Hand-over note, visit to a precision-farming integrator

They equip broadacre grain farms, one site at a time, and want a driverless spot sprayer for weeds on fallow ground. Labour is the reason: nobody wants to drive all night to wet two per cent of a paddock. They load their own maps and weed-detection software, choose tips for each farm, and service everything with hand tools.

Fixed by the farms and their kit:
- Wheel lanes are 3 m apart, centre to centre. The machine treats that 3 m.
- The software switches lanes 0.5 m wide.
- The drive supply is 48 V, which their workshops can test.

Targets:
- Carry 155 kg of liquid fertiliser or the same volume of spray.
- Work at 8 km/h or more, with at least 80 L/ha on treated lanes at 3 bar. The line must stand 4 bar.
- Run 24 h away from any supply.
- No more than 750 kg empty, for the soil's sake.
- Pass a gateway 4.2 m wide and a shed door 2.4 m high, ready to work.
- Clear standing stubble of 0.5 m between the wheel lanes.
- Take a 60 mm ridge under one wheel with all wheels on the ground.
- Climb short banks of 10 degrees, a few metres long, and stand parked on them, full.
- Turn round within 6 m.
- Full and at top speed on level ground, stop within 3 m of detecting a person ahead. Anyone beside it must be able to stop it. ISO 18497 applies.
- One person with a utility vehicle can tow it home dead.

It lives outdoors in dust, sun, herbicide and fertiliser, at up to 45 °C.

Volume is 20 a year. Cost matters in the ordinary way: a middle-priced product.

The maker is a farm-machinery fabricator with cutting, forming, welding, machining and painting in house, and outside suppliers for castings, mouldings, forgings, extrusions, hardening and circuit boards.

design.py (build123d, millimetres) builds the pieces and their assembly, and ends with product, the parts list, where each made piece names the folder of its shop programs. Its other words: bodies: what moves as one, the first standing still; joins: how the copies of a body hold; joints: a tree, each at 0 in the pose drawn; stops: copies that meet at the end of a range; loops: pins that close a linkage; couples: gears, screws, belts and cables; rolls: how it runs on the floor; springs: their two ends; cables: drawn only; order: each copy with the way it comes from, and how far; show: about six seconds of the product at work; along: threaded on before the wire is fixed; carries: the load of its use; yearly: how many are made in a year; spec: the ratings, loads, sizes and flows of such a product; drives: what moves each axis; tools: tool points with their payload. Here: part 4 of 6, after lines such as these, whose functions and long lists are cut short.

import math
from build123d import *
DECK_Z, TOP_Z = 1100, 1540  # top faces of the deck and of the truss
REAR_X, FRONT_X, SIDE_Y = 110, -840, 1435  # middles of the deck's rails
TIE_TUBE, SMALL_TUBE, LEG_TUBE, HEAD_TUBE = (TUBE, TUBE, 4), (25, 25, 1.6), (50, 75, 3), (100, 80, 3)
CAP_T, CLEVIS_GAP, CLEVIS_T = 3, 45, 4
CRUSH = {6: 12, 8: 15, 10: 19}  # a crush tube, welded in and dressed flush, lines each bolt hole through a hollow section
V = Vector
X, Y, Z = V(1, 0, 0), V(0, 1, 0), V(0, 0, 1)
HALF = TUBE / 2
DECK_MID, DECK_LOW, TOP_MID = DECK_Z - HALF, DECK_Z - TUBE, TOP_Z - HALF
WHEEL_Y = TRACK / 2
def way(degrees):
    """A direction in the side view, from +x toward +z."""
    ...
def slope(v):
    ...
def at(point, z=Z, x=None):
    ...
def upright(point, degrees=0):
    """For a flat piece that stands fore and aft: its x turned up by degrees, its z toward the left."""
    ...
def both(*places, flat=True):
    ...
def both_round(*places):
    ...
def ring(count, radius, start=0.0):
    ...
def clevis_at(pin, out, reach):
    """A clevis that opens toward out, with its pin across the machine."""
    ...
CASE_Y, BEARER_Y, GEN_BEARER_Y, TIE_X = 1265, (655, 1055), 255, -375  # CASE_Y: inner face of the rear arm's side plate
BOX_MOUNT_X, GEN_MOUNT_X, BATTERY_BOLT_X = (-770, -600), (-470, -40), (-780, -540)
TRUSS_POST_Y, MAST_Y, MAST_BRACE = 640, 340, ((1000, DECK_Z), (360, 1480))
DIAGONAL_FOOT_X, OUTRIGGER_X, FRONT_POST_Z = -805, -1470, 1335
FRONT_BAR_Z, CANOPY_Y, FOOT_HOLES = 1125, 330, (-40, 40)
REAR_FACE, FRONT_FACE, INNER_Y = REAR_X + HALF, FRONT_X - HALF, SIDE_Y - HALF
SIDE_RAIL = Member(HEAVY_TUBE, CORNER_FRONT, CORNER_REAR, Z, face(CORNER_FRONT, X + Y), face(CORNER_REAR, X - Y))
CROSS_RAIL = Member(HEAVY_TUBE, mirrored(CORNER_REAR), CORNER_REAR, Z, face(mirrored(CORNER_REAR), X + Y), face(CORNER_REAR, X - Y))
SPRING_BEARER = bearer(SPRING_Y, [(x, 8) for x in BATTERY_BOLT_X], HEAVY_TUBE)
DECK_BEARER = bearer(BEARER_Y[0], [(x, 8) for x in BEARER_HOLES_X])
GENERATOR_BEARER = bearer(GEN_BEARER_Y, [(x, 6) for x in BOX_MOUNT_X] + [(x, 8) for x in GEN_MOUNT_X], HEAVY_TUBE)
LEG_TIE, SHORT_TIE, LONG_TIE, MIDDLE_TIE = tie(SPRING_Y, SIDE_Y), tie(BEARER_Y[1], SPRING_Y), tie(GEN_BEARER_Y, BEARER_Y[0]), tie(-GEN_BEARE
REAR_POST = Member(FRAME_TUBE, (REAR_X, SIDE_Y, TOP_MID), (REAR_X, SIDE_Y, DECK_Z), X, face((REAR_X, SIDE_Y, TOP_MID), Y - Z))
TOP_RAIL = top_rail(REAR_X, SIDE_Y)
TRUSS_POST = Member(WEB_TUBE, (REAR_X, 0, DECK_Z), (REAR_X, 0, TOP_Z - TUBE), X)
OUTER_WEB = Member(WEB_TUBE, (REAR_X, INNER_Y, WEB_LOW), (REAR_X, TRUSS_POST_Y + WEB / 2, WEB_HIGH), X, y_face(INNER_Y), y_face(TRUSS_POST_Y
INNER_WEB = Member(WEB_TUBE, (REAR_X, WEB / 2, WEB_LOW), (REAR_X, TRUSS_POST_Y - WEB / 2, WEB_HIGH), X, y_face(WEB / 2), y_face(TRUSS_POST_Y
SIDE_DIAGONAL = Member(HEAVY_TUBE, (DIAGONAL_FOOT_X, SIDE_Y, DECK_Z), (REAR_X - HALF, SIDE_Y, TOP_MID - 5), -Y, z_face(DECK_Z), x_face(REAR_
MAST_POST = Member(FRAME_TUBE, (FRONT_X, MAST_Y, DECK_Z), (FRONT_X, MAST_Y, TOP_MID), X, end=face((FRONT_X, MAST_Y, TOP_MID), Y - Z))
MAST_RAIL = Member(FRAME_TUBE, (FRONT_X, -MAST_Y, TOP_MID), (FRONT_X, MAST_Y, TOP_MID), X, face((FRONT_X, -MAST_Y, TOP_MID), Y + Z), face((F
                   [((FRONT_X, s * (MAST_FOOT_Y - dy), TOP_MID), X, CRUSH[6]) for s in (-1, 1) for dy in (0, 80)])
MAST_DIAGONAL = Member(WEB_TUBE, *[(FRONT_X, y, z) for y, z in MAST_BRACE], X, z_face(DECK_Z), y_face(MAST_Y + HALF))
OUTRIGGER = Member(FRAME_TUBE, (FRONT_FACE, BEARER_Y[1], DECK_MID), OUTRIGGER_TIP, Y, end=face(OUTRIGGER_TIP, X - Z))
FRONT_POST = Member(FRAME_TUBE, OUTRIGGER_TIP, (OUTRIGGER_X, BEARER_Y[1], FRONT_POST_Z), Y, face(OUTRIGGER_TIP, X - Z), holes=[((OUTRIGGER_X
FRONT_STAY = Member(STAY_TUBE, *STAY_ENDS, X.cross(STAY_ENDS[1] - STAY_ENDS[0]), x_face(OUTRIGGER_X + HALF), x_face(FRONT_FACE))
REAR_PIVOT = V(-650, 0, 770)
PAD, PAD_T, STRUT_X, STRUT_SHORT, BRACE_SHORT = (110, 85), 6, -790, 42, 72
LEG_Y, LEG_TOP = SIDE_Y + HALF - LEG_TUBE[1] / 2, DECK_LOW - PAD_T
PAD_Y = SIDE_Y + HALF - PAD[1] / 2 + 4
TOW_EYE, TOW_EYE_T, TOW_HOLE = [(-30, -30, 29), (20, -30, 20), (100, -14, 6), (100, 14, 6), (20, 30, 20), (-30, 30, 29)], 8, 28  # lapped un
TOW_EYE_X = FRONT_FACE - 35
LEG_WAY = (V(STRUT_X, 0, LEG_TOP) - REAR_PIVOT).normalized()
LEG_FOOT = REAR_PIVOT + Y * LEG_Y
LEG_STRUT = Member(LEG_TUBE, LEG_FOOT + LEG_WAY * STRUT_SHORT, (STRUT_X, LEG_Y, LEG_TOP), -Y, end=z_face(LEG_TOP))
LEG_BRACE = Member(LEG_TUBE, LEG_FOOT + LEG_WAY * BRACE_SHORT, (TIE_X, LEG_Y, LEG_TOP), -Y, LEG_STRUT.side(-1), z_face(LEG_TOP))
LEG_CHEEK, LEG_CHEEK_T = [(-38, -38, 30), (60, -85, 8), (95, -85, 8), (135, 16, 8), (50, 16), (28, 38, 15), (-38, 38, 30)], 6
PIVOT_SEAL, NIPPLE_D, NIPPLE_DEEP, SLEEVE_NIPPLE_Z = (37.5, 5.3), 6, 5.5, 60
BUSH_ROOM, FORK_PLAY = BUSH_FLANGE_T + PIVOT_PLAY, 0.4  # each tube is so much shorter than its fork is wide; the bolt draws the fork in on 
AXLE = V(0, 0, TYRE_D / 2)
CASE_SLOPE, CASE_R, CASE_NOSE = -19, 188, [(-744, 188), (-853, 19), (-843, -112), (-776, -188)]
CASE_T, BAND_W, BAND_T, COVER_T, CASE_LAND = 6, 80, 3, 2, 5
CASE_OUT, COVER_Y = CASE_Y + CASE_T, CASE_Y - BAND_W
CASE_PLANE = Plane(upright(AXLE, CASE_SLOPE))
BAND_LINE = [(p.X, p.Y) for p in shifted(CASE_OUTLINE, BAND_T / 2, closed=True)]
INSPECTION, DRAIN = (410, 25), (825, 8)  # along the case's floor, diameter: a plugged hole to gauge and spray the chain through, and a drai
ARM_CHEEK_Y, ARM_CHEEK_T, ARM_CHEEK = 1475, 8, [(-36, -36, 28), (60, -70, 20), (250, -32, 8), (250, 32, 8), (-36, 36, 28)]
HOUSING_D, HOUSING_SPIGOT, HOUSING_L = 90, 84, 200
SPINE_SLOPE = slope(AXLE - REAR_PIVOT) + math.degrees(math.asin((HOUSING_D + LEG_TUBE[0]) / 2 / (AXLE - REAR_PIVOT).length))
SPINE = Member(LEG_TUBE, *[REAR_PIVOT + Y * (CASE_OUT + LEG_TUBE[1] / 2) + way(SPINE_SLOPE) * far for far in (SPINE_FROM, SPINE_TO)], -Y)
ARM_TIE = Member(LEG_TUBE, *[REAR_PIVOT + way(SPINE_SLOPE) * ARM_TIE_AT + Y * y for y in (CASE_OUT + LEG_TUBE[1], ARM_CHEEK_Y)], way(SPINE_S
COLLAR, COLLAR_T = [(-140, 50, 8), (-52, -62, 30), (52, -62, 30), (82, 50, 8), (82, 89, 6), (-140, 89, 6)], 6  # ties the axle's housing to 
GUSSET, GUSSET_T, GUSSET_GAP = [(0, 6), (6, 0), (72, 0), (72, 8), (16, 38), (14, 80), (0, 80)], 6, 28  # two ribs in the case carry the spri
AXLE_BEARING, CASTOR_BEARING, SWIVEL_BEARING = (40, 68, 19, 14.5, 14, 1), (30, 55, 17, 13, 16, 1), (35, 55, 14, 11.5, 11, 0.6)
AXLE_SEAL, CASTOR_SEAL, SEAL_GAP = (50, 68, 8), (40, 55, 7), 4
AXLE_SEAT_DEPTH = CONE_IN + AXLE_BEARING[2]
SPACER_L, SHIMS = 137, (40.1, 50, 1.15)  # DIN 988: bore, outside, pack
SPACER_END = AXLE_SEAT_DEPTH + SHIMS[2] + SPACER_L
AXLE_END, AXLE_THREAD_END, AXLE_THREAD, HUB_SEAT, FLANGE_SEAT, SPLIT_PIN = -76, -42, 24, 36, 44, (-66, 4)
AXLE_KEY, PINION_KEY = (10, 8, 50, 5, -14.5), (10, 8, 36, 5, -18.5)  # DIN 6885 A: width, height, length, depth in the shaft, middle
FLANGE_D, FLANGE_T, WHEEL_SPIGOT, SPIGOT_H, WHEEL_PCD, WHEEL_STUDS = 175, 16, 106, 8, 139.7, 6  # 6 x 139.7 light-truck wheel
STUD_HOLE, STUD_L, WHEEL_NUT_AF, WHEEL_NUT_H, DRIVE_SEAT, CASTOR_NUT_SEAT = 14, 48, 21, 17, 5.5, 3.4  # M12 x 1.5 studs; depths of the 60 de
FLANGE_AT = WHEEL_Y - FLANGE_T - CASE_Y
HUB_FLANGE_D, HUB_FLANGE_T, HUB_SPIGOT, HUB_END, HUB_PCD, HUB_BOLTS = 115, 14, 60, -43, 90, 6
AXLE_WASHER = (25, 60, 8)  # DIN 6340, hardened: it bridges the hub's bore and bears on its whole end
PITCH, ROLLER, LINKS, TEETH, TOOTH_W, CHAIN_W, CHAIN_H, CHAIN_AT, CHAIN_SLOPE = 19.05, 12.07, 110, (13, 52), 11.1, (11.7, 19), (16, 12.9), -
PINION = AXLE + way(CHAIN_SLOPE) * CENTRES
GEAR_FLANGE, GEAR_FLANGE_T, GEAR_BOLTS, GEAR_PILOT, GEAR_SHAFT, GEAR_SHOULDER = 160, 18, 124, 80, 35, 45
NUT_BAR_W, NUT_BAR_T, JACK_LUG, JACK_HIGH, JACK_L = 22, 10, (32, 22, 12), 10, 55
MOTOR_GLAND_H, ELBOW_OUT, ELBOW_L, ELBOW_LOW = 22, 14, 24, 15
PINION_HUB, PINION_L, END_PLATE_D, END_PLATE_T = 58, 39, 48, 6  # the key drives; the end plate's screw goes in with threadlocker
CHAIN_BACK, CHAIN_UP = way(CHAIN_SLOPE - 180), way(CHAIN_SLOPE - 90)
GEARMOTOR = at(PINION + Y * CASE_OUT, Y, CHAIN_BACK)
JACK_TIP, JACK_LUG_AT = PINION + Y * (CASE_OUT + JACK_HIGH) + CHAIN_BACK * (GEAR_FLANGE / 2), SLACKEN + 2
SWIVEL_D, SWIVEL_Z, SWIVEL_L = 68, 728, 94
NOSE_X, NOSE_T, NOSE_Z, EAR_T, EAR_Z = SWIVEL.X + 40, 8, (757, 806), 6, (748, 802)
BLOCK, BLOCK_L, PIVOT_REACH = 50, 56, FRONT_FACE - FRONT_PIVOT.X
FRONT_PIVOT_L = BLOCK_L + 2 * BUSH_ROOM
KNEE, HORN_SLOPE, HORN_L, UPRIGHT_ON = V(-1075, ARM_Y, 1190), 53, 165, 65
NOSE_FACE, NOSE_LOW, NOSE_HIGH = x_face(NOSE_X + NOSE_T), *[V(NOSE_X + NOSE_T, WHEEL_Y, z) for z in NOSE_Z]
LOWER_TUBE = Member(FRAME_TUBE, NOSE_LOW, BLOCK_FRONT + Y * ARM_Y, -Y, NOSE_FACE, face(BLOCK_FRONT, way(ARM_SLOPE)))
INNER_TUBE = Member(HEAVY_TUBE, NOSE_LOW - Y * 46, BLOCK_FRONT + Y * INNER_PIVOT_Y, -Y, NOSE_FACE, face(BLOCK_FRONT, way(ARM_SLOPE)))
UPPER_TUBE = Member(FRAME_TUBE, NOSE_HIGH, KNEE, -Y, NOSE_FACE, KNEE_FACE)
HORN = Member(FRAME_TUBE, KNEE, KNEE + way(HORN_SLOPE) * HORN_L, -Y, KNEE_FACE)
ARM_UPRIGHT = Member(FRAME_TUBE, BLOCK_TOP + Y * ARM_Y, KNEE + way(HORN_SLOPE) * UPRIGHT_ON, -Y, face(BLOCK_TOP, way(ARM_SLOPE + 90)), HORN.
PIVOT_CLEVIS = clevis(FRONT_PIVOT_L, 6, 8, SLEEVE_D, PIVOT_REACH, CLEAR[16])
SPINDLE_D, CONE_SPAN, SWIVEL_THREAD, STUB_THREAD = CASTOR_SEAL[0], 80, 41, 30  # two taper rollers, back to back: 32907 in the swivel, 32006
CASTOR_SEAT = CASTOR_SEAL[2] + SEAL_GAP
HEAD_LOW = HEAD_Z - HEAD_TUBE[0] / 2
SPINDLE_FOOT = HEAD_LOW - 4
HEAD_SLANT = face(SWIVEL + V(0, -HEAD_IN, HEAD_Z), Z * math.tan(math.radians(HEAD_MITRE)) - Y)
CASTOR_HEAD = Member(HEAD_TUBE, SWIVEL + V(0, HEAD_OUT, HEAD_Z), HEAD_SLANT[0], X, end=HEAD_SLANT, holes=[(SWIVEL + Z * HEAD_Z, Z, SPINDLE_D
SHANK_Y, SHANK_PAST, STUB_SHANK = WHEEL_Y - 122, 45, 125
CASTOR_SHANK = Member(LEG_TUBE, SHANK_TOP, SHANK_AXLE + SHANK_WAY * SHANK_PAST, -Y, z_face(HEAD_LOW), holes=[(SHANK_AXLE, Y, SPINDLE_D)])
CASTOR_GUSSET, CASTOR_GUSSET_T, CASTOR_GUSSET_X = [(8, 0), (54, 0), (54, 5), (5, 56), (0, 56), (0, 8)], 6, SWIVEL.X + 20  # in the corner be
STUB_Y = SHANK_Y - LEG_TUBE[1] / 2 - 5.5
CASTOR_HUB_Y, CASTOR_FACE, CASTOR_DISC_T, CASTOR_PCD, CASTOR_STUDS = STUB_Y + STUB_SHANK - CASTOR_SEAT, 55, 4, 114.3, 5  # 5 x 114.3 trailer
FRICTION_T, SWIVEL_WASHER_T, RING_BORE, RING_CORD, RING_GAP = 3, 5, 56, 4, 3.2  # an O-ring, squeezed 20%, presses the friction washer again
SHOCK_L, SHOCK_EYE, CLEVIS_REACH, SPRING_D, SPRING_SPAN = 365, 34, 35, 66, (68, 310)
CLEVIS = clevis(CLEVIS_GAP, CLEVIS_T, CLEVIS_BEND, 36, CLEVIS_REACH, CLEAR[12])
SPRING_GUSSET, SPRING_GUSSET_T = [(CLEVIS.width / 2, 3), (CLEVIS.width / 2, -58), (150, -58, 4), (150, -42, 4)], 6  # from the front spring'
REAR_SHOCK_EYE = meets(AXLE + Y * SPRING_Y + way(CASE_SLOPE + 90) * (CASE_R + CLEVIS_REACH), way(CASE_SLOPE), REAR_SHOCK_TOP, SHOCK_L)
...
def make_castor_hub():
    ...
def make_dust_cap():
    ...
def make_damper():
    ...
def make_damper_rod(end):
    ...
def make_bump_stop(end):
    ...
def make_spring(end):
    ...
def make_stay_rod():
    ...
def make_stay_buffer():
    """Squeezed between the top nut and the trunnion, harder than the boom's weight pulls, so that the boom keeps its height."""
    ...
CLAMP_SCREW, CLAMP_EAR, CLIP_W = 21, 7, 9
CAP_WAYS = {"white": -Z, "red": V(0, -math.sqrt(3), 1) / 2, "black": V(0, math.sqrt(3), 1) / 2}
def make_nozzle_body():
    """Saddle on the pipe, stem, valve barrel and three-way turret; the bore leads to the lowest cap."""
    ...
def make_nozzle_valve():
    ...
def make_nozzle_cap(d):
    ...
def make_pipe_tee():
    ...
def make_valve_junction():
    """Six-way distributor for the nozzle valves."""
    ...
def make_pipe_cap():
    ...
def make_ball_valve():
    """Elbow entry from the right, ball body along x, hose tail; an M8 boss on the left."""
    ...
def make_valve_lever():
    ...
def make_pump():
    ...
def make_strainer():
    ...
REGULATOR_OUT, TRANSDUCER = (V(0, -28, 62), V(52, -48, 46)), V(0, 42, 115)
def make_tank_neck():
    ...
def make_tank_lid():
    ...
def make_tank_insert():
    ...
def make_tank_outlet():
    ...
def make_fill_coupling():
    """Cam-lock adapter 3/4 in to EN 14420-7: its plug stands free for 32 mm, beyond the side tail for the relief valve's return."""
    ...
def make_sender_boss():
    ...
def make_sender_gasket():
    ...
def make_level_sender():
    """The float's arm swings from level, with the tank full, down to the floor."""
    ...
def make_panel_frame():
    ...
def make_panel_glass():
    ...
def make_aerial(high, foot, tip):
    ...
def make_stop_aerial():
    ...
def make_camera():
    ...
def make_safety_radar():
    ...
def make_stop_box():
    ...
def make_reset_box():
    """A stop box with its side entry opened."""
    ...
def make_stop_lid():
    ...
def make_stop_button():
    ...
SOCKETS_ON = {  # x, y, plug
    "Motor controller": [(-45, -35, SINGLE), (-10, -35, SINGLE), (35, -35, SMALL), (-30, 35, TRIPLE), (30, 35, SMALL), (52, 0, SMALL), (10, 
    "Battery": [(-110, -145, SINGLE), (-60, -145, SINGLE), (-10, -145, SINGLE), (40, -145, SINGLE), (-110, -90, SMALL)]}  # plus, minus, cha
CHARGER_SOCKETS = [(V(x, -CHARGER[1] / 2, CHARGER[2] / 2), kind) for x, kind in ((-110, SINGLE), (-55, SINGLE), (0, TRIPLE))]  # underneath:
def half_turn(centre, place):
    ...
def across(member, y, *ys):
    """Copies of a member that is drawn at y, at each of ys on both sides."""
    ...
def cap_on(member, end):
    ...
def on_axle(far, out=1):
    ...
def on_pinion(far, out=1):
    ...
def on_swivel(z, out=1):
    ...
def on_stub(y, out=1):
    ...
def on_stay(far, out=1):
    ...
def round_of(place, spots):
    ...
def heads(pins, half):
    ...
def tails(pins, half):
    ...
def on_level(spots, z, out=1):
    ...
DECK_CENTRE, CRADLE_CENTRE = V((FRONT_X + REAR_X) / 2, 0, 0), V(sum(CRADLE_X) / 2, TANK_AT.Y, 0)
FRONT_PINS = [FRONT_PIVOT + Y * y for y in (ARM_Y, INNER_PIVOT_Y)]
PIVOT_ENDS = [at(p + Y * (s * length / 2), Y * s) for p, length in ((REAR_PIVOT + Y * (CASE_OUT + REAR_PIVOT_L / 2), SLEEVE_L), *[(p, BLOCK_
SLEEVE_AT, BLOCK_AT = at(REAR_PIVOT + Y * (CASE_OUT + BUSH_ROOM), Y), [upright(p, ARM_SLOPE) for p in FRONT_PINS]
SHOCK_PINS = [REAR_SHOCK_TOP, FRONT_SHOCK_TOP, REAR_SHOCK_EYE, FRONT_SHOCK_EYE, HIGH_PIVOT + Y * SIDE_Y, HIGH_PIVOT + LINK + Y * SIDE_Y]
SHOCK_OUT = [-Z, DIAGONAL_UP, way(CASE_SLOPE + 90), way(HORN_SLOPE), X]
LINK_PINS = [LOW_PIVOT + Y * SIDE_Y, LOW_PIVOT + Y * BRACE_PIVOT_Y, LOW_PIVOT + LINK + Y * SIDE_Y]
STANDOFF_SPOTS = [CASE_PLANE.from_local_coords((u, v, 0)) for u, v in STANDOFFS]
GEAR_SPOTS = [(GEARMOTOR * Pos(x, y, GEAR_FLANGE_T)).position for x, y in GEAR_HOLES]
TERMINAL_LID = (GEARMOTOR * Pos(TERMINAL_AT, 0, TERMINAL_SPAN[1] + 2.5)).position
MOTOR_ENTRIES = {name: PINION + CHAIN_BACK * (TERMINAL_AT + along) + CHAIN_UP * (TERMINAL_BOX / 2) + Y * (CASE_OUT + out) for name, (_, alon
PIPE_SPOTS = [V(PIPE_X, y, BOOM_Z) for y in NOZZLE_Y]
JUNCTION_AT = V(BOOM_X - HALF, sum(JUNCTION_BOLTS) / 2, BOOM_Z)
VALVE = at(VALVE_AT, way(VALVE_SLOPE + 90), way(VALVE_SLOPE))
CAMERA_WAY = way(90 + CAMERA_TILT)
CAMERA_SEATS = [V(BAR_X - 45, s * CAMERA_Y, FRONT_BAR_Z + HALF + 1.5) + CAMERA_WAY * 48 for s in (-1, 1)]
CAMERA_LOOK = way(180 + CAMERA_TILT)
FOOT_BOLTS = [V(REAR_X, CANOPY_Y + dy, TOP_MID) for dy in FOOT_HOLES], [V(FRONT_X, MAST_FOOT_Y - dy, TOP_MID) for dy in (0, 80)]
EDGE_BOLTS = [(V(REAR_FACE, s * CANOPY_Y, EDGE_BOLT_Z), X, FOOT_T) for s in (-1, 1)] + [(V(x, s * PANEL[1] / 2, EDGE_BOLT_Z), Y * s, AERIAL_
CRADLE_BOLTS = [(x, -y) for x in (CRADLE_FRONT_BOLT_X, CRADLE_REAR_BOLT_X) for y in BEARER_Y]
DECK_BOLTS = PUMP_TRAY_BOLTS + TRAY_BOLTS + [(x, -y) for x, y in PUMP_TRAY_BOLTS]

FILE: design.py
GEN_FEET = [(x, s * GEN_BEARER_Y) for s in (-1, 1) for x in GEN_MOUNT_X]
SENDER_PLACE = Pos(TANK_AT) * SENDER_AT.location * Pos(0, 0, SENDER_BOSS + GASKET_GAP)
TAILS = {  # for each hose tail: the piece that has it, its tip, the way out, the way that the clip's screw lies, and the hose
    "outlet": ("Tank outlet", TANK_AT + OUTLET + V(55, 0, -32), X, -Z, SUCTION_HOSE),
    "strainer in": ("Strainer", STRAINER_AT + V(0, -62, 92), -Y, X, SUCTION_HOSE), "strainer out": ("Strainer", STRAINER_AT + V(0, 55, 92), Y, X, SUCTION_HOSE),
    "pump in": ("Pump", PUMP_AT + V(68, 75, 58), Y, Z, SUCTION_HOSE), "pump out": ("Pump", PUMP_AT + V(68, -75, 58), -Y, Z, PRESSURE_HOSE),
    "relief in": ("Regulator", REGULATOR_AT + V(0, -110, 62), -Y, Z, PRESSURE_HOSE), "relief return": ("Regulator", REGULATOR_AT + V(0, 85, 62), Y, Z, PRESSURE_HOSE),
    "relief out": ("Regulator", REGULATOR_AT + REGULATOR_OUT[1], (REGULATOR_OUT[1] - REGULATOR_OUT[0]).normalized(), Z, PRESSURE_HOSE),
    "valve in": ("Ball valve", VALVE_AT + Y * 55, Y, Z, PRESSURE_HOSE), "valve out": ("Ball valve", VALVE_AT + way(VALVE_SLOPE) * VALVE_L, way(VALVE_SLOPE), Y, PRESSURE_HOSE),
    "tee": ("Pipe tee", V(PIPE_X, 0, BOOM_Z) + TEE_WAY * 70, TEE_WAY, Y, PRESSURE_HOSE), "return": ("Fill coupling", TANK_AT + V(-TANK[0] / 2 - RETURN_AT, *FILLER) - Z * 45, -Z, -X, PRESSURE_HOSE),
    "pickup": ("Fuel valve", FUEL_AT + V(*FUEL_TAP, FUEL[2] + 32) - Y * FUEL_VALVE[2], -Y, Z, FUEL_HOSE), "generator": ("Generator tank", FUEL_INLET, Y, Z, FUEL_HOSE)}
CLIP_SIZES = {"Suction clip": SUCTION_HOSE, "Pressure clip": PRESSURE_HOSE, "Fuel clip": FUEL_HOSE}
CLIPS = {f"{name}-{k}": tail for name, d in CLIP_SIZES.items() for k, tail in enumerate((tail for tail in TAILS.values() if tail[4] == d), 1)}
UNIT_PLUGS = {plug: [Pos(u + x, v + y, TRAY_TOP + high) for name, ((_, _, high), spots) in UNITS.items() for u, v in spots for x, y, kind in SOCKETS_ON[name] if kind == plug]
              + [CHARGER_AT * at(seat, -Y) for seat, kind in CHARGER_SOCKETS if kind == plug] for plug in PLUG_D}
ON_DECK, IN_BOX, ON_GEAR_PLATE = [Pos(0, 0, DECK_Z)], Pos(BOX_AT), Pos(BOX_AT + Z * BOX_FLOOR)

AT = {
    # frame
    "Cross rail": [half_turn(DECK_CENTRE, CROSS_RAIL.place), CROSS_RAIL.place],
    **{name: both(member.place) for name, member in {
        "Side rail": SIDE_RAIL, "Spring bearer": SPRING_BEARER, "Generator bearer": GENERATOR_BEARER, "Rear post": REAR_POST, "Outer web": OUTER_WEB, "Inner web": INNER_WEB,
        "Side diagonal": SIDE_DIAGONAL, "Mast post": MAST_POST, "Mast diagonal": MAST_DIAGONAL, "Outrigger": OUTRIGGER, "Front post": FRONT_POST, "Front stay": FRONT_STAY,
        "Leg strut": LEG_STRUT, "Leg brace": LEG_BRACE, "Spine": SPINE, "Arm tie": ARM_TIE, "Horn": HORN, "Arm upright": ARM_UPRIGHT, "Castor head": CASTOR_HEAD,
        "Castor shank": CASTOR_SHANK, "Upper link": UPPER_LINK, "Lower link": LOWER_LINK, "Link stub": LINK_STUB, "Link brace": LINK_BRACE, "Boom post": BOOM_POST,
        "Boom diagonal": BOOM_DIAGONAL, "Spray pipe": SPRAY_PIPE, "Bar tip": BAR_TIP, "Canopy post": CANOPY_POST, "Hoop post": HOOP_POST}.items()},
    **{name: [member.place] for name, member in {"Middle tie": MIDDLE_TIE, "Top rail": TOP_RAIL, "Mast rail": MAST_RAIL, "Boom bar": BOOM_BAR, "Front bar": FRONT_BAR, "Hoop bar": HOOP_BAR}.items()},
    "Deck bearer": across(DECK_BEARER, BEARER_Y[0], *BEARER_Y),
    "Short tie": both(SHORT_TIE.place),
    "Leg tie": both(LEG_TIE.place),
    "Long tie": both(LONG_TIE.place, Pos(0, BEARER_Y[0] - GEN_BEARER_Y, 0) * LONG_TIE.place),
    "Truss post": [Pos(0, y, 0) * TRUSS_POST.place for y in (-TRUSS_POST_Y, 0, TRUSS_POST_Y)],
    "Leg pad": both(Pos(STRUT_X, PAD_Y, LEG_TOP + PAD_T / 2)),
    "Fishplate": both(*[Pos(TIE_X, PAD_Y, DECK_MID + s * (HALF + PAD_T / 2)) for s in (-1, 1)]),
    "Tow eye": both(Pos(TOW_EYE_X, GEN_BEARER_Y, DECK_LOW - TOW_EYE_T / 2)),
    "Spring gusset": both(*[upright(FRONT_SHOCK_TOP + Y * (s * (HALF + SPRING_GUSSET_T / 2)), slope(SIDE_DIAGONAL.plane.x_dir)) for s in (-1, 1)]),
    "Leg cheek": both(*[upright(LEG_FOOT + Y * (s * (LEG_TUBE[1] + LEG_CHEEK_T) / 2), slope(LEG_WAY)) for s in (-1, 1)]),
    "Pivot sleeve": both_round(SLEEVE_AT),
    "Leg cap": both(cap_on(LEG_STRUT, 0), cap_on(SPINE, 0), cap_on(SPINE, 1), cap_on(CASTOR_SHANK, 1)),
    "Tube cap": both(cap_on(FRONT_POST, 1), cap_on(HORN, 1)),
    "Pivot clevis": both(*[clevis_at(p, -X, PIVOT_REACH) for p in FRONT_PINS]),
    "Clevis": both(*[clevis_at(p, out, CLEVIS_REACH) for p, out in [*zip(SHOCK_PINS[:5], SHOCK_OUT), *zip(LINK_PINS, (X, X))]]),
    "Stay plate": both(upright(STAY_TOP)),
    "Stop plate": [place * Pos(0, 0, -STOP_PLATE_T / 2) for place in STOP_AT],
    "Valve tab": [upright(VALVE_AT - Y * (VALVE_BOSS + VALVE_TAB_T / 2))],
    # pivots and coil-over units
    "Pivot bush": both_round(*PIVOT_ENDS),
    "Pivot seal": both_round(*[place * Pos(0, 0, BUSH_ROOM / 2) for place in PIVOT_ENDS]),
    "Grease nipple": both_round(SLEEVE_AT * SLEEVE_NIPPLE.location, *[place * BLOCK_NIPPLE.location for place in BLOCK_AT]),
    "Rear pivot tube": both_round(at(REAR_PIVOT + Y * (CASE_OUT + FORK_PLAY / 2), Y)),
    "Front pivot tube": both_round(*[at(p - Y * ((FRONT_PIVOT_L - FORK_PLAY) / 2), Y) for p in FRONT_PINS]),
    "Rear pivot bolt": heads([REAR_PIVOT], ARM_CHEEK_Y + ARM_CHEEK_T),
    "Front pivot bolt": heads(FRONT_PINS, FRONT_PIVOT_L / 2 + PIVOT_CLEVIS.t),
    "Pivot nut": both_round(at(REAR_PIVOT + Y * CASE_Y, -Y), *[at(p - Y * (FRONT_PIVOT_L / 2 + PIVOT_CLEVIS.t), -Y) for p in FRONT_PINS]),
    "Eye bolt": heads(SHOCK_PINS + LINK_PINS, CLEVIS_GAP / 2 + CLEVIS.t),
    "Eye nut": tails(SHOCK_PINS + LINK_PINS, CLEVIS_GAP / 2 + CLEVIS.t),
    **{f"{end} {part}": both_round(place) for end, place in SHOCK_AT.items() for part in ("damper", "damper rod", "bump stop", "spring")},
    # rear arms
    "Side plate": both(upright(AXLE + Y * (CASE_Y + CASE_T / 2), CASE_SLOPE)),
    **dict.fromkeys(("Top band", "Bottom band"), both(upright(AXLE + Y * (CASE_Y - BAND_W / 2), CASE_SLOPE))),

    "Case cover": both(upright(AXLE + Y * (COVER_Y - COVER_T / 2), CASE_SLOPE)),
    "Standoff": both_round(*[at(p + Y * CASE_Y, -Y) for p in STANDOFF_SPOTS]),
    "Cover screw": both_round(*[at(p + Y * (COVER_Y - COVER_T), -Y) for p in STANDOFF_SPOTS]),
    "Arm cheek": both(upright(REAR_PIVOT + Y * (ARM_CHEEK_Y + ARM_CHEEK_T / 2), SPINE_SLOPE)),
    "Housing collar": both(upright(AXLE + Y * (CASE_OUT + LEG_TUBE[1] + COLLAR_T / 2), SPINE_SLOPE)),
    "Gusset": both(*[at(CASE_PLANE.from_local_coords((on_case(REAR_SHOCK_EYE)[0] + s * GUSSET_GAP / 2, CASE_R - BAND_T, -CASE_Y)), way(CASE_SLOPE), -Y) for s in (-1, 1)]),
    **dict.fromkeys(("Axle housing", "Axle", "Sprocket hub"), both_round(on_axle(0))),
    "Axle cup": both_round(on_axle(AXLE_SEAT_DEPTH, -1), on_axle(HOUSING_L - AXLE_SEAT_DEPTH)),
    "Axle cone": both_round(on_axle(AXLE_SEAT_DEPTH, -1), on_axle(SPACER_END)),
    "Axle shims": both_round(on_axle(AXLE_SEAT_DEPTH)),
    "Cone spacer": both_round(on_axle(SPACER_END - SPACER_L)),
    "Axle seal": both_round(on_axle(0), on_axle(HOUSING_L, -1)),
    "Wheel flange": both_round(on_axle(FLANGE_AT)),
    "Wheel stud": both_round(*round_of(on_axle(FLANGE_AT, -1), ring(WHEEL_STUDS, WHEEL_PCD / 2))),
    "Wheel nut": both_round(*round_of(on_axle(WHEEL_Y + RIM_DISC - DRIVE_SEAT - CASE_Y), ring(WHEEL_STUDS, WHEEL_PCD / 2))),
    **dict.fromkeys(("Drive rim", "Rim rivets", "Drive tyre"), both_round(on_axle(WHEEL_Y - CASE_Y))),
    "Axle key": both_round(*[on_axle(0) * keyway.location for keyway in KEYWAYS]),
    "Large sprocket": both_round(on_axle(CHAIN_AT)),
    "Sprocket bolt": both_round(*round_of(on_axle(CHAIN_AT - TOOTH_W / 2, -1), ring(HUB_BOLTS, HUB_PCD / 2))),
    "Axle washer": both_round(on_axle(HUB_END, -1)),
    "Castle nut": both_round(on_axle(HUB_END - AXLE_WASHER[2], -1)),
    "Split pin": both_round(on_axle(SPLIT_PIN[0]) * Rot(0, 90, 0)),
    "Chain": both(upright(PINION + Y * (CASE_Y + CHAIN_AT), CHAIN_SLOPE - 180)),
    **dict.fromkeys(("Gearbox", "Motor housing", "Motor stator", "Motor rotor", "Motor brake", "Release switch", "Motor encoder", "Motor cover", "Brake lever"), both_round(GEARMOTOR)),
    **{name: both_round(at(entry, CHAIN_UP, CHAIN_BACK)) for name, entry in MOTOR_ENTRIES.items()},
    "Loop elbow": both_round(at(TERMINAL_LID - Z * ELBOW_LOW, Y, -Z)),
    "Gearbox output": both_round(on_pinion(CASE_T)),
    "Motor screw": both_round(*[at(p, Y) for p in GEAR_SPOTS]),
    "Nut bar": both(*[upright(PINION + Y * (CASE_Y - NUT_BAR_T / 2) + CHAIN_UP * (s * GEAR_BOLTS / 2), CHAIN_SLOPE) for s in (-1, 1)]),
    "Jack lug": both(at(JACK_TIP + CHAIN_BACK * (JACK_LUG_AT + JACK_LUG[2] / 2), CHAIN_BACK, -CHAIN_UP)),
    "Jack screw": both_round(at(JACK_TIP + CHAIN_BACK * JACK_L, CHAIN_BACK, CHAIN_UP)),
    "Jack nut": both_round(at(JACK_TIP + CHAIN_BACK * (JACK_LUG_AT + JACK_LUG[2]), CHAIN_BACK, CHAIN_UP)),
    "Inspection plug": both_round(at(CASE_PLANE.from_local_coords((BAND_LINE[5][0] + INSPECTION[0], -CASE_R, BAND_W / 2 - CASE_Y)), way(CASE_SLOPE - 90))),
    "Pinion key": both_round(on_pinion(PINION_KEY[4]) * at((GEAR_SHAFT / 2 - PINION_KEY[3], 0, 0), X, Z)),
    "Small sprocket": both_round(on_pinion(CHAIN_AT)),
    "Pinion plate": both_round(on_pinion(CHAIN_AT - (TOOTH_W + END_PLATE_T) / 2)),
    "Pinion screw": both_round(on_pinion(CHAIN_AT - TOOTH_W / 2 - END_PLATE_T, -1)),
    # front arms and castors
    **{f"{name} {side}": [place] for name, member in (("Lower tube", LOWER_TUBE), ("Inner tube", INNER_TUBE), ("Upper tube", UPPER_TUBE)) for side, place in zip(("left", "right"), both(member.place))},
    "Pivot block": both(*BLOCK_AT),
    "Knee plate": both(upright(KNEE + Y * (HALF + CAP_T / 2), HORN_SLOPE)),
    "Nose plate": both(at(NOSE_LOW - X * (NOSE_T / 2), -X, -Y)),
    "Swivel ear": both(*[on_swivel(z) for z in EAR_Z]),
    "Swivel housing": both_round(on_swivel(SWIVEL_Z)),
    **dict.fromkeys(("Swivel cup", "Swivel cone"), both_round(on_swivel(SWIVEL_Z + SWIVEL_CUP, -1), on_swivel(SWIVEL_Z + SWIVEL_L - SWIVEL_TOP_SEAT))),
    **dict.fromkeys(("Castor cup", "Castor cone"), both_round(on_stub(CASTOR_HUB_Y + CASTOR_CUP, -1), on_stub(STUB_Y + STUB_SHANK + CONE_SPAN - CASTOR_BEARING[2]))),
    "Castor seal": both_round(on_swivel(SWIVEL_Z), on_stub(CASTOR_HUB_Y)),
    "Swivel spindle": both_round(on_swivel(SPINDLE_FOOT)),
    "Friction washer": both(on_swivel(SWIVEL_Z + SWIVEL_L + FRICTION_T / 2)),
    "Swivel ring": both(on_swivel(SWIVEL_Z + SWIVEL_L + FRICTION_T + RING_GAP / 2)),
    "Swivel washer": both_round(on_swivel(SWIVEL_Z + CASTOR_SEAT + CONE_SPAN)),
    "Spindle nut": both_round(on_swivel(SWIVEL_Z + SWIVEL_L + FRICTION_T + RING_GAP + SWIVEL_WASHER_T), on_stub(STUB_Y + STUB_SHANK + CONE_SPAN + 3)),
    "Head cap": both(cap_on(CASTOR_HEAD, 0)),
    "Shoulder cap": both(at(HEAD_SLANT[0] + HEAD_SLANT[1] * (CAP_T / 2), HEAD_SLANT[1], X.cross(HEAD_SLANT[1]))),
    "Castor gusset": both(at((CASTOR_GUSSET_X, SHANK_Y + LEG_TUBE[1] / 2, HEAD_LOW), -X, Y)),
    "Stub axle": both_round(on_stub(STUB_Y)),
    "Stub washer": both_round(on_stub(STUB_Y + STUB_SHANK + CONE_SPAN)),
    "Castor hub": both_round(on_stub(CASTOR_HUB_Y)),
    "Dust cap": both_round(on_stub(CASTOR_HUB_Y + HUB_L)),
    **dict.fromkeys(("Castor rim", "Castor tyre"), both_round(on_stub(WHEEL_Y))),
    "Castor nut": both_round(*round_of(on_stub(CASTOR_HUB_Y + CASTOR_FACE + CASTOR_DISC_T - CASTOR_NUT_SEAT), ring(CASTOR_STUDS, CASTOR_PCD / 2))),
    # boom
    "Bright cap": both(cap_on(BOOM_POST, 0), cap_on(BOOM_POST, 1), cap_on(BAR_TIP, 1)),
    "Boom clevis": both(*[clevis_at(p, -X, CLEVIS_REACH) for p in (SHOCK_PINS[5], LINK_PINS[2])]),
    **{name: both_round(*[at(p + Y * (s * LINK_SPAN / 2), -Y * s) for p in pins for s in (-1, 1)]) for name, pins in (("Upper bush", SHOCK_PINS[4:]), ("Link bush", LINK_PINS))},
    "Link spacer": both_round(*[at(p - Y * (LINK_SPACER_L / 2), Y) for p in SHOCK_PINS[4:] + LINK_PINS]),
    "Stay lug": both(upright(STAY_EYE, slope(LINK))),
    "Stay trunnion": both_round(*[at(p - Y * (STAY_PLATE_T / 2), -Y, STAY_WAY) for p in (STAY_TOP, STAY_EYE)]),
    "Trunnion nut": heads([STAY_TOP, STAY_EYE], JOURNAL_L - STAY_PLATE_T / 2),
    "Stay rod": both_round(on_stay(STAY_L + STAY_TAIL - STAY_ROD, -1)),
    "Stay nut": both_round(*[on_stay(far + out * TRUNNION_FLATS / 2, out) for far, out in ((-BUFFER_STACK, -1), (0, 1), (STAY_L - STAY_STROKE, -1), (STAY_L, 1))]),
    "Stay buffer": both_round(on_stay(-TRUNNION_FLATS / 2 - BUFFER_WASHER_T, -1)),
    "Buffer washer": both_round(*[on_stay(-TRUNNION_FLATS / 2 - far, -1) for far in (0, BUFFER_WASHER_T + BUFFER_L)]),
    "Pipe bracket": [Pos(p + Z * (HALF + BRACKET_T / 2)) for p in PIPE_SPOTS],
    "Nozzle screw": [Pos(p + Z * (HALF + BRACKET_T)) for p in PIPE_SPOTS],
    "Clamp screw": [Pos(p + V(CLAMP_SCREW, 0, CLAMP_EAR)) for p in PIPE_SPOTS],
    **dict.fromkeys(("Nozzle body", "Nozzle valve"), [Pos(p) for p in PIPE_SPOTS]),
    **{f"Nozzle cap {colour}": [at(p + TURRET + out * TURRET_R, out) for p in PIPE_SPOTS] for colour, out in CAP_WAYS.items()},
    "Pipe tee": [at((PIPE_X, 0, BOOM_Z), TEE_WAY, Y.cross(TEE_WAY))],
    "Valve junction": [Pos(JUNCTION_AT)],
    "Junction bolt": [at((BOOM_X + HALF, y, BOOM_Z), X) for y in JUNCTION_BOLTS],
    "Junction nut": [at((JUNCTION_AT.X - JUNCTION[0], y, BOOM_Z), -X) for y in JUNCTION_BOLTS],
    "Pipe cap": both_round(at((PIPE_X, PIPE_END, BOOM_Z), Y)),
    "Ball valve": [VALVE],
    "Valve lever": [VALVE * Pos(VALVE_BALL, 0, 33)],
    "Valve bolt": [at(VALVE_AT - Y * (VALVE_BOSS + VALVE_TAB_T), -Y)],
    # front bar and stop boxes
    "Bar bolt": both_round(at((BAR_X - HALF, BEARER_Y[1], FRONT_BAR_Z), -X)),
    "Bar nut": both_round(at((OUTRIGGER_X + HALF, BEARER_Y[1], FRONT_BAR_Z), X)),
    "Camera bracket": [upright(V(BAR_X, s * CAMERA_Y, FRONT_BAR_Z + HALF)) for s in (-1, 1)],
    "Weed camera": [at(p + CAMERA_LOOK * 1.5, CAMERA_LOOK, CAMERA_WAY) for p in CAMERA_SEATS],
    "Camera screw": [at(p - CAMERA_LOOK * 1.5 + Y * dy, -CAMERA_LOOK) for p in CAMERA_SEATS for dy in (-15, 15)],
    "Radar plate": both(at(RADAR_MIDDLE, RADAR_LOOK, -RADAR_SIDE)),
    "Safety radar": both_round(RADAR_AT),
    "Radar screw": both_round(*[RADAR_AT * at((x, y, -RADAR_PLATE_T), -Z) for x, y in RADAR_SCREWS]),
    "Stop box": STOP_AT[:2],
    "Reset box": STOP_AT[2:],
    "Reset button": [STOP_AT[2] * at(RESET_SEAT, -X)],
    "Stop lid": STOP_AT,
    "Stop button": [place * Pos(0, 0, STOP_DEEP) for place in STOP_AT],
    "Stop gland": [place * at(STOP_GLAND, -Y) for place in STOP_AT],
    "Stop screw": [place * at((0, s * STOP_SCREW, -STOP_PLATE_T), -Z) for place in STOP_AT for s in (-1, 1)],
    # canopy
    "Post foot": both(at((REAR_FACE + FOOT_T / 2, CANOPY_Y, TOP_MID), X, Y)),
    "Post head": both(at((REAR_FACE + FOOT_T / 2, CANOPY_Y, EDGE_BOLT_Z), X, Y)),
    "Hoop foot": both(at((FRONT_FACE - FOOT_T / 2, MAST_Y, TOP_MID), X, Y)),
    "Foot bolt": both_round(*[at(p + X * (s * (HALF + FOOT_T)), X * s) for s, spots in zip((1, -1), FOOT_BOLTS) for p in spots]),
    "Foot nut": both_round(*[at(p - X * (s * HALF), -X * s) for s, spots in zip((1, -1), FOOT_BOLTS) for p in spots]),
    **dict.fromkeys(("Panel frame", "Panel glass"), [Pos(PANEL_X, 0, PANEL_Z)]),
    "Edge bolt": [at(p + out * t, out) for p, out, t in EDGE_BOLTS],
    "Edge nut": [at(p, out) for p, out, _ in EDGE_BOLTS] + both_round(at((HOOP_X, HOOP_BOLT_Y, PANEL_Z), -Z)),
    "Hoop bolt": both_round(at((HOOP_X, HOOP_BOLT_Y, PANEL_Z - POST), -Z)),
    "Aerial bracket": AERIAL_AT,
    "Rod aerial": [Pos(p) for p in AERIAL_FEET[:2]],
    "Tall aerial": [Pos(AERIAL_FEET[2])],
    "Stub aerial": [Pos(AERIAL_FEET[3])],
    "Stop aerial": [Pos(AERIAL_FEET[4])],
    "Aerial nut": [at(p - Z * AERIAL_T, -Z) for p in AERIAL_FEET],
    # tanks and pump
    "Cradle side": [half_turn(CRADLE_CENTRE, CRADLE_SIDE.place), CRADLE_SIDE.place],
    "Cradle end": [half_turn(CRADLE_CENTRE, CRADLE_END.place), CRADLE_END.place],
    "Cradle leg": [Pos(p.X, p.Y, 0) * CRADLE_LEG.place for p in CRADLE_CORNERS],
    "Cradle foot": [at((p.X, p.Y, DECK_Z + CRADLE_FOOT_T / 2), Z, X if p.X < CRADLE_CENTRE.X else -X) for p in CRADLE_CORNERS],
    "Cradle slat": [Pos(x, TANK_AT.Y, CRADLE_TOP + SLAT_T / 2) for x in SLAT_X],
    "Cradle nut": on_level(CRADLE_BOLTS, DECK_Z + CRADLE_FOOT_T),
    "Deck bolt": on_level(DECK_BOLTS, TRAY_TOP),
    "Deck nut": on_level(DECK_BOLTS, DECK_LOW, -1),
    "Spray tank": [Pos(TANK_AT)],
    "Tank neck": [Pos(TANK_AT + V(*NECK, TANK[2]))],
    "Tank lid": [Pos(TANK_AT + V(*NECK, TANK[2] + NECK_H))],
    "Tank insert": round_of(Pos(TANK_AT), INSERTS),
    "Tank washer": round_of(at(TANK_AT - Z * SLAT_T, -Z, X), INSERTS),
    "Tank bolt": round_of(at(TANK_AT - Z * (SLAT_T + 1.5), -Z, X), INSERTS),
    "Tank outlet": [at(TANK_AT + OUTLET, -Z, X)],
    "Fill coupling": [at(TANK_AT + V(-TANK[0] / 2, *FILLER), -X, Z)],
    "Sender boss": [Pos(TANK_AT) * SENDER_AT.location],
    "Sender gasket": [SENDER_PLACE * Pos(0, 0, -GASKET_GAP / 2)],
    "Level sender": [SENDER_PLACE],
    "Sender screw": round_of(SENDER_PLACE * Pos(0, 0, SENDER_T), ring(5, SENDER_PCD / 2)),
    "Pump tray": [Pos(PUMP_AT - Z * (TRAY_T / 2))],
    "Strainer tray": [Pos(STRAINER_AT - Z * (TRAY_T / 2))],
    "Pump": [Pos(PUMP_AT)],
    "Strainer": [Pos(STRAINER_AT)],
    "Pump screw": on_level(PUMP_SCREWS, DECK_Z, -1),
    "Regulator": [Pos(REGULATOR_AT)],
    "Fuel stand": [upright(V(FUEL_AT.X, FUEL_AT.Y, DECK_Z))],
    "Strap bar": [Pos(FUEL_AT + V(0, y, -STAND_T - STRAP_BAR_D / 2)) * STRAP_BAR.place for y in STRAP_BAR_Y],
    "Fuel tank": [Pos(FUEL_AT)],
    "Fuel neck": [Pos(FUEL_AT + V(*FUEL_NECK, FUEL[2]))],
    "Fuel cap": [Pos(FUEL_AT + V(*FUEL_NECK, FUEL[2] + FUEL_NECK_H))],
    **dict.fromkeys(("Fuel pickup", "Fuel valve"), [at(FUEL_AT + V(*FUEL_TAP, FUEL[2]), Z, -Y)]),
    "Tank strap": [Pos(x, FUEL_AT.Y, FUEL_AT.Z) for x in FUEL_STRAP_X],
    "Tank ratchet": [Pos(x, FUEL_AT.Y - FUEL[1] / 2, FUEL_AT.Z + TANK_RATCHET_Z) for x in FUEL_STRAP_X],
    "Spare strap": [at((REAR_X, SPARE_STRAP_Y, (TOP_Z + DECK_LOW) / 2), Z, Y)],
    "Spare ratchet": [at((REAR_FACE, SPARE_STRAP_Y, SPARE_RATCHET_Z), Z, Y)],
    **{name: [at(tip - out * (CLIP_W + 3), out, screw - out * screw.dot(out)) for _, tip, out, screw, hose in TAILS.values() if hose == d] for name, d in CLIP_SIZES.items()},
    # generator and electrics
    "Cable hanger": [at((x, y, DECK_LOW - HANGER_DEEP), Y, Z) for x, ys in HANGERS.items() for y in ys],
    "Earth stud": [Pos(EARTH_AT)],
    "Earth nut": [Pos(EARTH_AT + Z * EARTH_FLANGE)],
    **dict.fromkeys(("Generator cage", "Engine", "Recoil starter", "Starter motor", "Alternator", "Generator tank", "Starter battery", "Generator plate"), ON_DECK),
    "Generator foot": on_level(GEN_FEET, DECK_Z),
    "Through bolt": on_level([*GEN_FEET, (REGULATOR_AT.X, REGULATOR_AT.Y), *CRADLE_BOLTS], DECK_LOW, -1),
    "Electrics tray": [Pos(BOX_AT.X, 0, DECK_Z + TRAY_T / 2)],
    **{name: on_level(spots, TRAY_TOP) for name, (_, spots) in UNITS.items()},
    "Unit screw": on_level(UNIT_SCREWS, DECK_Z, -1),
    "Charger lug": [CHARGER_AT * Pos(x, 0, -CHARGER_LUG[1] / 2) for x, y in CHARGER_FEET if y > 0],
    "Charger": [CHARGER_AT],
    "Charger fan": [CHARGER_AT * Pos(x, 0, FAN_Z) for x in FAN_X],
    "Charger screw": [CHARGER_AT * at((x, y, -CHARGER_LUG[1]), -Z) for x, y in CHARGER_FEET],
    "Box mount": round_of(Pos(BOX_AT - Z * BOX_MOUNT_H), BOX_BOSSES),
    "Mount bolt": on_level([(BOX_AT.X + x, y) for x, y in BOX_BOSSES], DECK_LOW, -1),
    **dict.fromkeys(("Control box", "Control lid"), [IN_BOX]),
    "Lid screw": round_of(IN_BOX * Pos(0, 0, BOX[2] + BOX_LID), LID_SCREWS),
    "Gland": [IN_BOX * at(*gland_seat(name)) for name in GLANDS],
    **dict.fromkeys(("Box socket", "Box plug"), [IN_BOX * at(*gland_seat(name)) for name in BOX_SOCKETS]),
    "Sounder": [IN_BOX * at(*gland_seat("sounder"))],

    **UNIT_PLUGS,
    "Gear plate": [ON_GEAR_PLATE * Pos(0, 0, -GEAR_PLATE_T / 2)],
    "Plate screw": round_of(ON_GEAR_PLATE, PLATE_SCREWS),
    **{name: round_of(ON_GEAR_PLATE, [spot]) for name, (_, spot) in MODULES.items()},
    "Module screw": round_of(ON_GEAR_PLATE * Pos(0, 0, 3), MODULE_SCREWS),
    "Board pillar": round_of(ON_GEAR_PLATE, BOARD_SCREWS),
    "Driver board": round_of(ON_GEAR_PLATE * Pos(0, 0, BOARD_LIFT), [BOARD_AT]),
    "Board screw": round_of(ON_GEAR_PLATE * Pos(0, 0, BOARD_LIFT + BOARD_T), BOARD_SCREWS),
}
CRUSH_TUBES = {}  # for each drilled member: its crush tubes, with the copy that each is welded into
for host, member in {"Spring bearer": SPRING_BEARER, "Deck bearer": DECK_BEARER, "Generator bearer": GENERATOR_BEARER, "Top rail": TOP_RAIL, "Mast rail": MAST_RAIL, "Front post": FRONT_POST,
                     "Front bar": FRONT_BAR, "Boom bar": BOOM_BAR, "Hoop bar": HOOP_BAR}.items():
    for k, place in enumerate(AT[host]):
        for point, axis, d in member.holes:
            name = "Hoop crush tube" if member is HOOP_BAR else f"Crush tube M{next(bolt for bolt in CRUSH if CRUSH[bolt] == d)}"
            AT.setdefault(name, []).append(place * at(point - axis * (member.section[0] / 2), X, axis))
            CRUSH_TUBES.setdefault(host, {})[f"{name}-{len(AT[name])}"] = f"{host}-{k + 1}"


def placed(name, piece):
    return [place * piece for place in AT[name]]


if __name__ == "__main__":
    assembly = Compound(children=[
        *placed("Cross rail", make_cross_rail()),  # Cross rail
        *placed("Side rail", make_side_rail()),  # Side rail
        *placed("Spring bearer", make_spring_bearer()),  # Spring bearer
        *placed("Generator bearer", make_generator_bearer()),  # Generator bearer
        *placed("Rear post", make_rear_post()),  # Rear post
        *placed("Outer web", make_outer_web()),  # Outer web
        *placed("Inner web", make_inner_web()),  # Inner web
        *placed("Side diagonal", make_side_diagonal()),  # Side diagonal
        *placed("Mast post", make_mast_post()),  # Mast post
        *placed("Mast diagonal", make_mast_diagonal()),  # Mast diagonal
        *placed("Outrigger", make_outrigger()),  # Outrigger
        *placed("Front post", make_front_post()),  # Front post
        *placed("Front stay", make_front_stay()),  # Front stay
        *placed("Leg strut", make_leg_strut()),  # Leg strut
        *placed("Leg brace", make_leg_brace()),  # Leg brace
        *placed("Spine", make_spine()),  # Spine
        *placed("Arm tie", make_arm_tie()),  # Arm tie
        *placed("Horn", make_horn()),  # Horn
        *placed("Arm upright", make_arm_upright()),  # Arm upright
        *placed("Castor head", make_castor_head()),  # Castor head
        *placed("Castor shank", make_castor_shank()),  # Castor shank
        *placed("Upper link", make_upper_link()),  # Upper link
        *placed("Lower link", make_lower_link()),  # Lower link
        *placed("Link stub", make_link_stub()),  # Link stub
        *placed("Link brace", make_link_brace()),  # Link brace
        *placed("Boom post", make_boom_post()),  # Boom post
        *placed("Boom diagonal", make_boom_diagonal()),  # Boom diagonal
        *placed("Spray pipe", make_spray_pipe()),  # Spray pipe
        *placed("Bar tip", make_bar_tip()),  # Bar tip
        *placed("Canopy post", make_canopy_post()),  # Canopy post
        *placed("Hoop post", make_hoop_post()),  # Hoop post
        *placed("Middle tie", make_middle_tie()),  # Middle tie
        *placed("Top rail", make_top_rail()),  # Top rail
        *placed("Mast rail", make_mast_rail()),  # Mast rail
        *placed("Boom bar", make_boom_bar()),  # Boom bar
        *placed("Front bar", make_front_bar()),  # Front bar
        *placed("Hoop bar", make_hoop_bar()),  # Hoop bar
        *placed("Deck bearer", make_deck_bearer()),  # Deck bearer
        *placed("Short tie", make_short_tie()),  # Short tie
        *placed("Leg tie", make_leg_tie()),  # Leg tie
        *placed("Long tie", make_long_tie()),  # Long tie
        *placed("Truss post", make_truss_post()),  # Truss post
        *placed("Leg pad", make_leg_pad()),  # Leg pad
        *placed("Fishplate", make_fishplate()),  # Fishplate
        *placed("Tow eye", make_tow_eye()),  # Tow eye
        *placed("Spring gusset", make_spring_gusset()),  # Spring gusset
        *placed("Leg cheek", make_leg_cheek()),  # Leg cheek
        *placed("Pivot sleeve", make_pivot_sleeve()),  # Pivot sleeve
        *placed("Leg cap", make_leg_cap()),  # Leg cap
        *placed("Tube cap", make_tube_cap()),  # Tube cap
        *placed("Pivot clevis", make_pivot_clevis()),  # Pivot clevis
        *placed("Clevis", make_clevis()),  # Clevis
        *placed("Stay plate", make_stay_plate()),  # Stay plate
        *placed("Stop plate", make_stop_plate()),  # Stop plate
        *placed("Valve tab", make_valve_tab()),  # Valve tab
        *placed("Pivot bush", make_pivot_bush()),  # Pivot bush
        *placed("Pivot seal", make_o_ring(*PIVOT_SEAL)),  # Pivot seal
        *placed("Grease nipple", make_grease_nipple()),  # Grease nipple
        *placed("Rear pivot tube", make_rear_pivot_tube()),  # Rear pivot tube
        *placed("Front pivot tube", make_front_pivot_tube()),  # Front pivot tube
        *placed("Rear pivot bolt", make_bolt(16, 240)),  # Rear pivot bolt
        *placed("Front pivot bolt", make_bolt(16, 100)),  # Front pivot bolt
        *placed("Pivot nut", make_lock_nut(16)),  # Pivot nut
        *placed("Eye bolt", make_bolt(12, 80)),  # Eye bolt
        *placed("Eye nut", make_lock_nut(12)),  # Eye nut
        *placed("Rear damper", make_damper()),  # Rear damper
        *placed("Rear damper rod", make_damper_rod("Rear")),  # Rear damper rod
        *placed("Rear bump stop", make_bump_stop("Rear")),  # Rear bump stop
        *placed("Rear spring", make_spring("Rear")),  # Rear spring
        *placed("Front damper", make_damper()),  # Front damper
        *placed("Front damper rod", make_damper_rod("Front")),  # Front damper rod
        *placed("Front bump stop", make_bump_stop("Front")),  # Front bump stop
        *placed("Front spring", make_spring("Front")),  # Front spring
        *placed("Side plate", make_side_plate()),  # Side plate
        *placed("Top band", make_top_band()),  # Top band
        *placed("Bottom band", make_bottom_band()),  # Bottom band
        *placed("Case cover", make_case_cover()),  # Case cover
        *placed("Standoff", make_standoff()),  # Standoff
        *placed("Cover screw", make_bolt(8, 16)),  # Cover screw
        *placed("Arm cheek", make_arm_cheek()),  # Arm cheek
        *placed("Housing collar", make_housing_collar()),  # Housing collar
        *placed("Gusset", make_gusset()),  # Gusset
        *placed("Axle housing", make_axle_housing()),  # Axle housing
        *placed("Axle", make_axle()),  # Axle
        *placed("Sprocket hub", make_sprocket_hub()),  # Sprocket hub
        *placed("Axle cup", make_cup(AXLE_BEARING)),  # Axle cup
        *placed("Axle cone", make_cone(AXLE_BEARING)),  # Axle cone
        *placed("Cone spacer", make_cone_spacer()),  # Cone spacer
        *placed("Axle shims", make_washer(*SHIMS)),  # Axle shims
        *placed("Axle seal", make_seal(AXLE_SEAL)),  # Axle seal
        *placed("Wheel flange", make_wheel_flange()),  # Wheel flange
        *placed("Wheel stud", make_wheel_stud()),  # Wheel stud
        *placed("Wheel nut", make_wheel_nut()),  # Wheel nut
        *placed("Drive rim", make_drive_rim()),  # Drive rim
        *placed("Rim rivets", make_rim_rivets()),  # Rim rivets
        *placed("Drive tyre", make_drive_tyre()),  # Drive tyre
        *placed("Axle key", make_key(AXLE_KEY)),  # Axle key
        *placed("Large sprocket", make_large_sprocket()),  # Large sprocket
        *placed("Sprocket bolt", make_bolt(10, 25)),  # Sprocket bolt
        *placed("Axle washer", make_washer(*AXLE_WASHER)),  # Axle washer
        *placed("Castle nut", make_castle_nut()),  # Castle nut
        *placed("Split pin", make_split_pin()),  # Split pin
        *placed("Chain", make_chain()),  # Chain
        *placed("Gearbox", make_gearbox()),  # Gearbox
        *placed("Motor housing", make_motor_housing()),  # Motor housing
        *placed("Motor stator", make_stator()),  # Motor stator
        *placed("Motor rotor", make_rotor()),  # Motor rotor
        *placed("Motor brake", make_brake()),  # Motor brake
        *placed("Motor encoder", make_encoder()),  # Motor encoder
        *placed("Motor cover", make_motor_cover()),  # Motor cover
        *placed("Brake lever", make_brake_lever()),  # Brake lever
        *placed("Release switch", make_release_switch()),  # Release switch
        *placed("Motor gland", make_motor_gland("Motor gland")),  # Motor gland
        *placed("Brake gland", make_motor_gland("Brake gland")),  # Brake gland
        *placed("Release gland", make_motor_gland("Release gland")),  # Release gland
        *placed("Loop elbow", make_loop_elbow()),  # Loop elbow
        *placed("Gearbox output", make_gearbox_output()),  # Gearbox output
        *placed("Motor screw", make_cap_screw(10, 35)),  # Motor screw
        *placed("Nut bar", make_nut_bar()),  # Nut bar
        *placed("Jack lug", make_jack_lug()),  # Jack lug
        *placed("Jack screw", make_bolt(8, JACK_L)),  # Jack screw
        *placed("Jack nut", make_nut(8, 6.8)),  # Jack nut
        *placed("Inspection plug", make_inspection_plug()),  # Inspection plug
        *placed("Pinion key", make_key(PINION_KEY)),  # Pinion key
        *placed("Small sprocket", make_small_sprocket()),  # Small sprocket
        *placed("Pinion plate", make_pinion_plate()),  # Pinion plate
        *placed("Pinion screw", make_bolt(10, 25)),  # Pinion screw
        *placed("Lower tube left", make_lower_tube_left()),  # Lower tube left
        *placed("Lower tube right", make_lower_tube_right()),  # Lower tube right
        *placed("Inner tube left", make_inner_tube_left()),  # Inner tube left
        *placed("Inner tube right", make_inner_tube_right()),  # Inner tube right
        *placed("Upper tube left", make_upper_tube_left()),  # Upper tube left
        *placed("Upper tube right", make_upper_tube_right()),  # Upper tube right
        *placed("Pivot block", make_pivot_block()),  # Pivot block
        *placed("Nose plate", make_nose_plate()),  # Nose plate
        *placed("Knee plate", make_knee_plate()),  # Knee plate
        *placed("Swivel ear", make_swivel_ear()),  # Swivel ear
        *placed("Swivel housing", make_swivel_housing()),  # Swivel housing
        *placed("Swivel cup", make_cup(SWIVEL_BEARING)),  # Swivel cup
        *placed("Swivel cone", make_cone(SWIVEL_BEARING)),  # Swivel cone
        *placed("Castor cup", make_cup(CASTOR_BEARING)),  # Castor cup
        *placed("Castor cone", make_cone(CASTOR_BEARING)),  # Castor cone
        *placed("Castor seal", make_seal(CASTOR_SEAL)),  # Castor seal
        *placed("Swivel spindle", make_swivel_spindle()),  # Swivel spindle
        *placed("Friction washer", make_friction_washer()),  # Friction washer
        *placed("Swivel ring", make_o_ring(RING_BORE, RING_CORD)),  # Swivel ring
        *placed("Swivel washer", make_swivel_washer()),  # Swivel washer
        *placed("Spindle nut", make_lock_nut(20)),  # Spindle nut
        *placed("Head cap", make_head_cap()),  # Head cap
        *placed("Shoulder cap", make_shoulder_cap()),  # Shoulder cap
        *placed("Castor gusset", make_castor_gusset()),  # Castor gusset
        *placed("Stub axle", make_stub_axle()),  # Stub axle
        *placed("Stub washer", make_washer(21, 37, 3)),  # Stub washer
        *placed("Castor hub", make_castor_hub()),  # Castor hub
        *placed("Dust cap", make_dust_cap()),  # Dust cap
        *placed("Castor rim", make_castor_rim()),  # Castor rim
        *placed("Castor tyre", make_castor_tyre()),  # Castor tyre
        *placed("Castor nut", make_wheel_nut()),  # Castor nut
        *placed("Bright cap", make_tube_cap()),  # Bright cap
        *placed("Boom clevis", make_clevis()),  # Boom clevis
        *placed("Upper bush", make_upper_bush()),  # Upper bush
        *placed("Link bush", make_link_bush()),  # Link bush
        *placed("Link spacer", make_link_spacer()),  # Link spacer
        *placed("Stay lug", make_stay_lug()),  # Stay lug
        *placed("Stay trunnion", make_stay_trunnion()),  # Stay trunnion
        *placed("Trunnion nut", make_lock_nut(10)),  # Trunnion nut
        *placed("Stay rod", make_stay_rod()),  # Stay rod
        *placed("Stay nut", make_lock_nut(8)),  # Stay nut
        *placed("Stay buffer", make_stay_buffer()),  # Stay buffer
        *placed("Buffer washer", make_washer(8.4, BUFFER_D, BUFFER_WASHER_T)),  # Buffer washer
        *placed("Pipe bracket", make_pipe_bracket()),  # Pipe bracket
        *placed("Nozzle screw", make_bolt(6, 12)),  # Nozzle screw
        *placed("Clamp screw", make_cap_screw(4, 14)),  # Clamp screw
        *placed("Nozzle body", make_nozzle_body()),  # Nozzle body
        *placed("Nozzle valve", make_nozzle_valve()),  # Nozzle valve
        *placed("Nozzle cap white", make_nozzle_cap(24)),  # Nozzle cap white
        *placed("Nozzle cap red", make_nozzle_cap(32)),  # Nozzle cap red
        *placed("Nozzle cap black", make_nozzle_cap(32)),  # Nozzle cap black
        *placed("Pipe tee", make_pipe_tee()),  # Pipe tee
        *placed("Valve junction", make_valve_junction()),  # Valve junction
        *placed("Junction bolt", make_bolt(6, 70)),  # Junction bolt
        *placed("Junction nut", make_lock_nut(6)),  # Junction nut
        *placed("Pipe cap", make_pipe_cap()),  # Pipe cap
        *placed("Ball valve", make_ball_valve()),  # Ball valve
        *placed("Valve lever", make_valve_lever()),  # Valve lever
        *placed("Valve bolt", make_bolt(8, 16)),  # Valve bolt
        *placed("Bar bolt", make_bolt(10, 100)),  # Bar bolt
        *placed("Bar nut", make_lock_nut(10)),  # Bar nut
        *placed("Camera bracket", make_camera_bracket()),  # Camera bracket
        *placed("Weed camera", make_camera()),  # Weed camera
        *placed("Camera screw", make_cap_screw(5, 12)),  # Camera screw
        *placed("Radar plate", make_radar_plate()),  # Radar plate
        *placed("Safety radar", make_safety_radar()),  # Safety radar
        *placed("Radar screw", make_cap_screw(5, 12)),  # Radar screw
        *placed("Stop box", make_stop_box()),  # Stop box
        *placed("Reset box", make_reset_box()),  # Reset box
        *placed("Stop lid", make_stop_lid()),  # Stop lid
        *placed("Stop button", make_stop_button()),  # Stop button
        *placed("Stop gland", make_gland(16)),  # Stop gland
        *placed("Stop screw", make_cap_screw(5, 14)),  # Stop screw
        *placed("Post foot", make_post_foot()),  # Post foot
        *placed("Post head", make_post_head()),  # Post head
        *placed("Hoop foot", make_hoop_foot()),  # Hoop foot
        *placed("Foot bolt", make_bolt(6, 55)),  # Foot bolt
        *placed("Foot nut", make_lock_nut(6)),  # Foot nut
        *placed("Panel frame", make_panel_frame()),  # Panel frame
        *placed("Panel glass", make_panel_glass()),  # Panel glass
        *placed("Edge bolt", make_bolt(6, 16)),  # Edge bolt
        *placed("Edge nut", make_rivet_nut()),  # Edge nut
        *placed("Hoop bolt", make_bolt(6, 35)),  # Hoop bolt
        *placed("Aerial bracket", make_aerial_bracket()),  # Aerial bracket
        *placed("Rod aerial", make_aerial(AERIALS[0][2], 12, 10)),  # Rod aerial
        *placed("Tall aerial", make_aerial(AERIALS[2][2], 14, 4)),  # Tall aerial
        *placed("Stub aerial", make_aerial(AERIALS[3][2], 22, 21)),  # Stub aerial
        *placed("Stop aerial", make_stop_aerial()),  # Stop aerial
        *placed("Aerial nut", make_nut(10, 5)),  # Aerial nut
        *placed("Cradle side", make_cradle_side()),  # Cradle side
        *placed("Cradle end", make_cradle_end()),  # Cradle end
        *placed("Cradle leg", make_cradle_leg()),  # Cradle leg
        *placed("Cradle foot", make_cradle_foot()),  # Cradle foot
        *placed("Cradle slat", make_cradle_slat()),  # Cradle slat
        *placed("Cradle nut", make_weld_nut()),  # Cradle nut
        *placed("Deck bolt", make_bolt(8, 55)),  # Deck bolt
        *placed("Deck nut", make_lock_nut(8)),  # Deck nut
        *placed("Spray tank", make_spray_tank()),  # Spray tank
        *placed("Tank neck", make_tank_neck()),  # Tank neck
        *placed("Tank lid", make_tank_lid()),  # Tank lid
        *placed("Tank insert", make_tank_insert()),  # Tank insert
        *placed("Tank washer", make_washer(8.4, 40, 1.5)),  # Tank washer
        *placed("Tank bolt", make_bolt(8, 16)),  # Tank bolt
        *placed("Tank outlet", make_tank_outlet()),  # Tank outlet
        *placed("Fill coupling", make_fill_coupling()),  # Fill coupling
        *placed("Sender boss", make_sender_boss()),  # Sender boss
        *placed("Sender gasket", make_sender_gasket()),  # Sender gasket
        *placed("Level sender", make_level_sender()),  # Level sender
        *placed("Sender screw", make_cap_screw(5, 14)),  # Sender screw
        *placed("Pump tray", make_pump_tray()),  # Pump tray
        *placed("Strainer tray", make_strainer_tray()),  # Strainer tray
        *placed("Pump", make_pump()),  # Pump
        *placed("Strainer", make_strainer()),  # Strainer
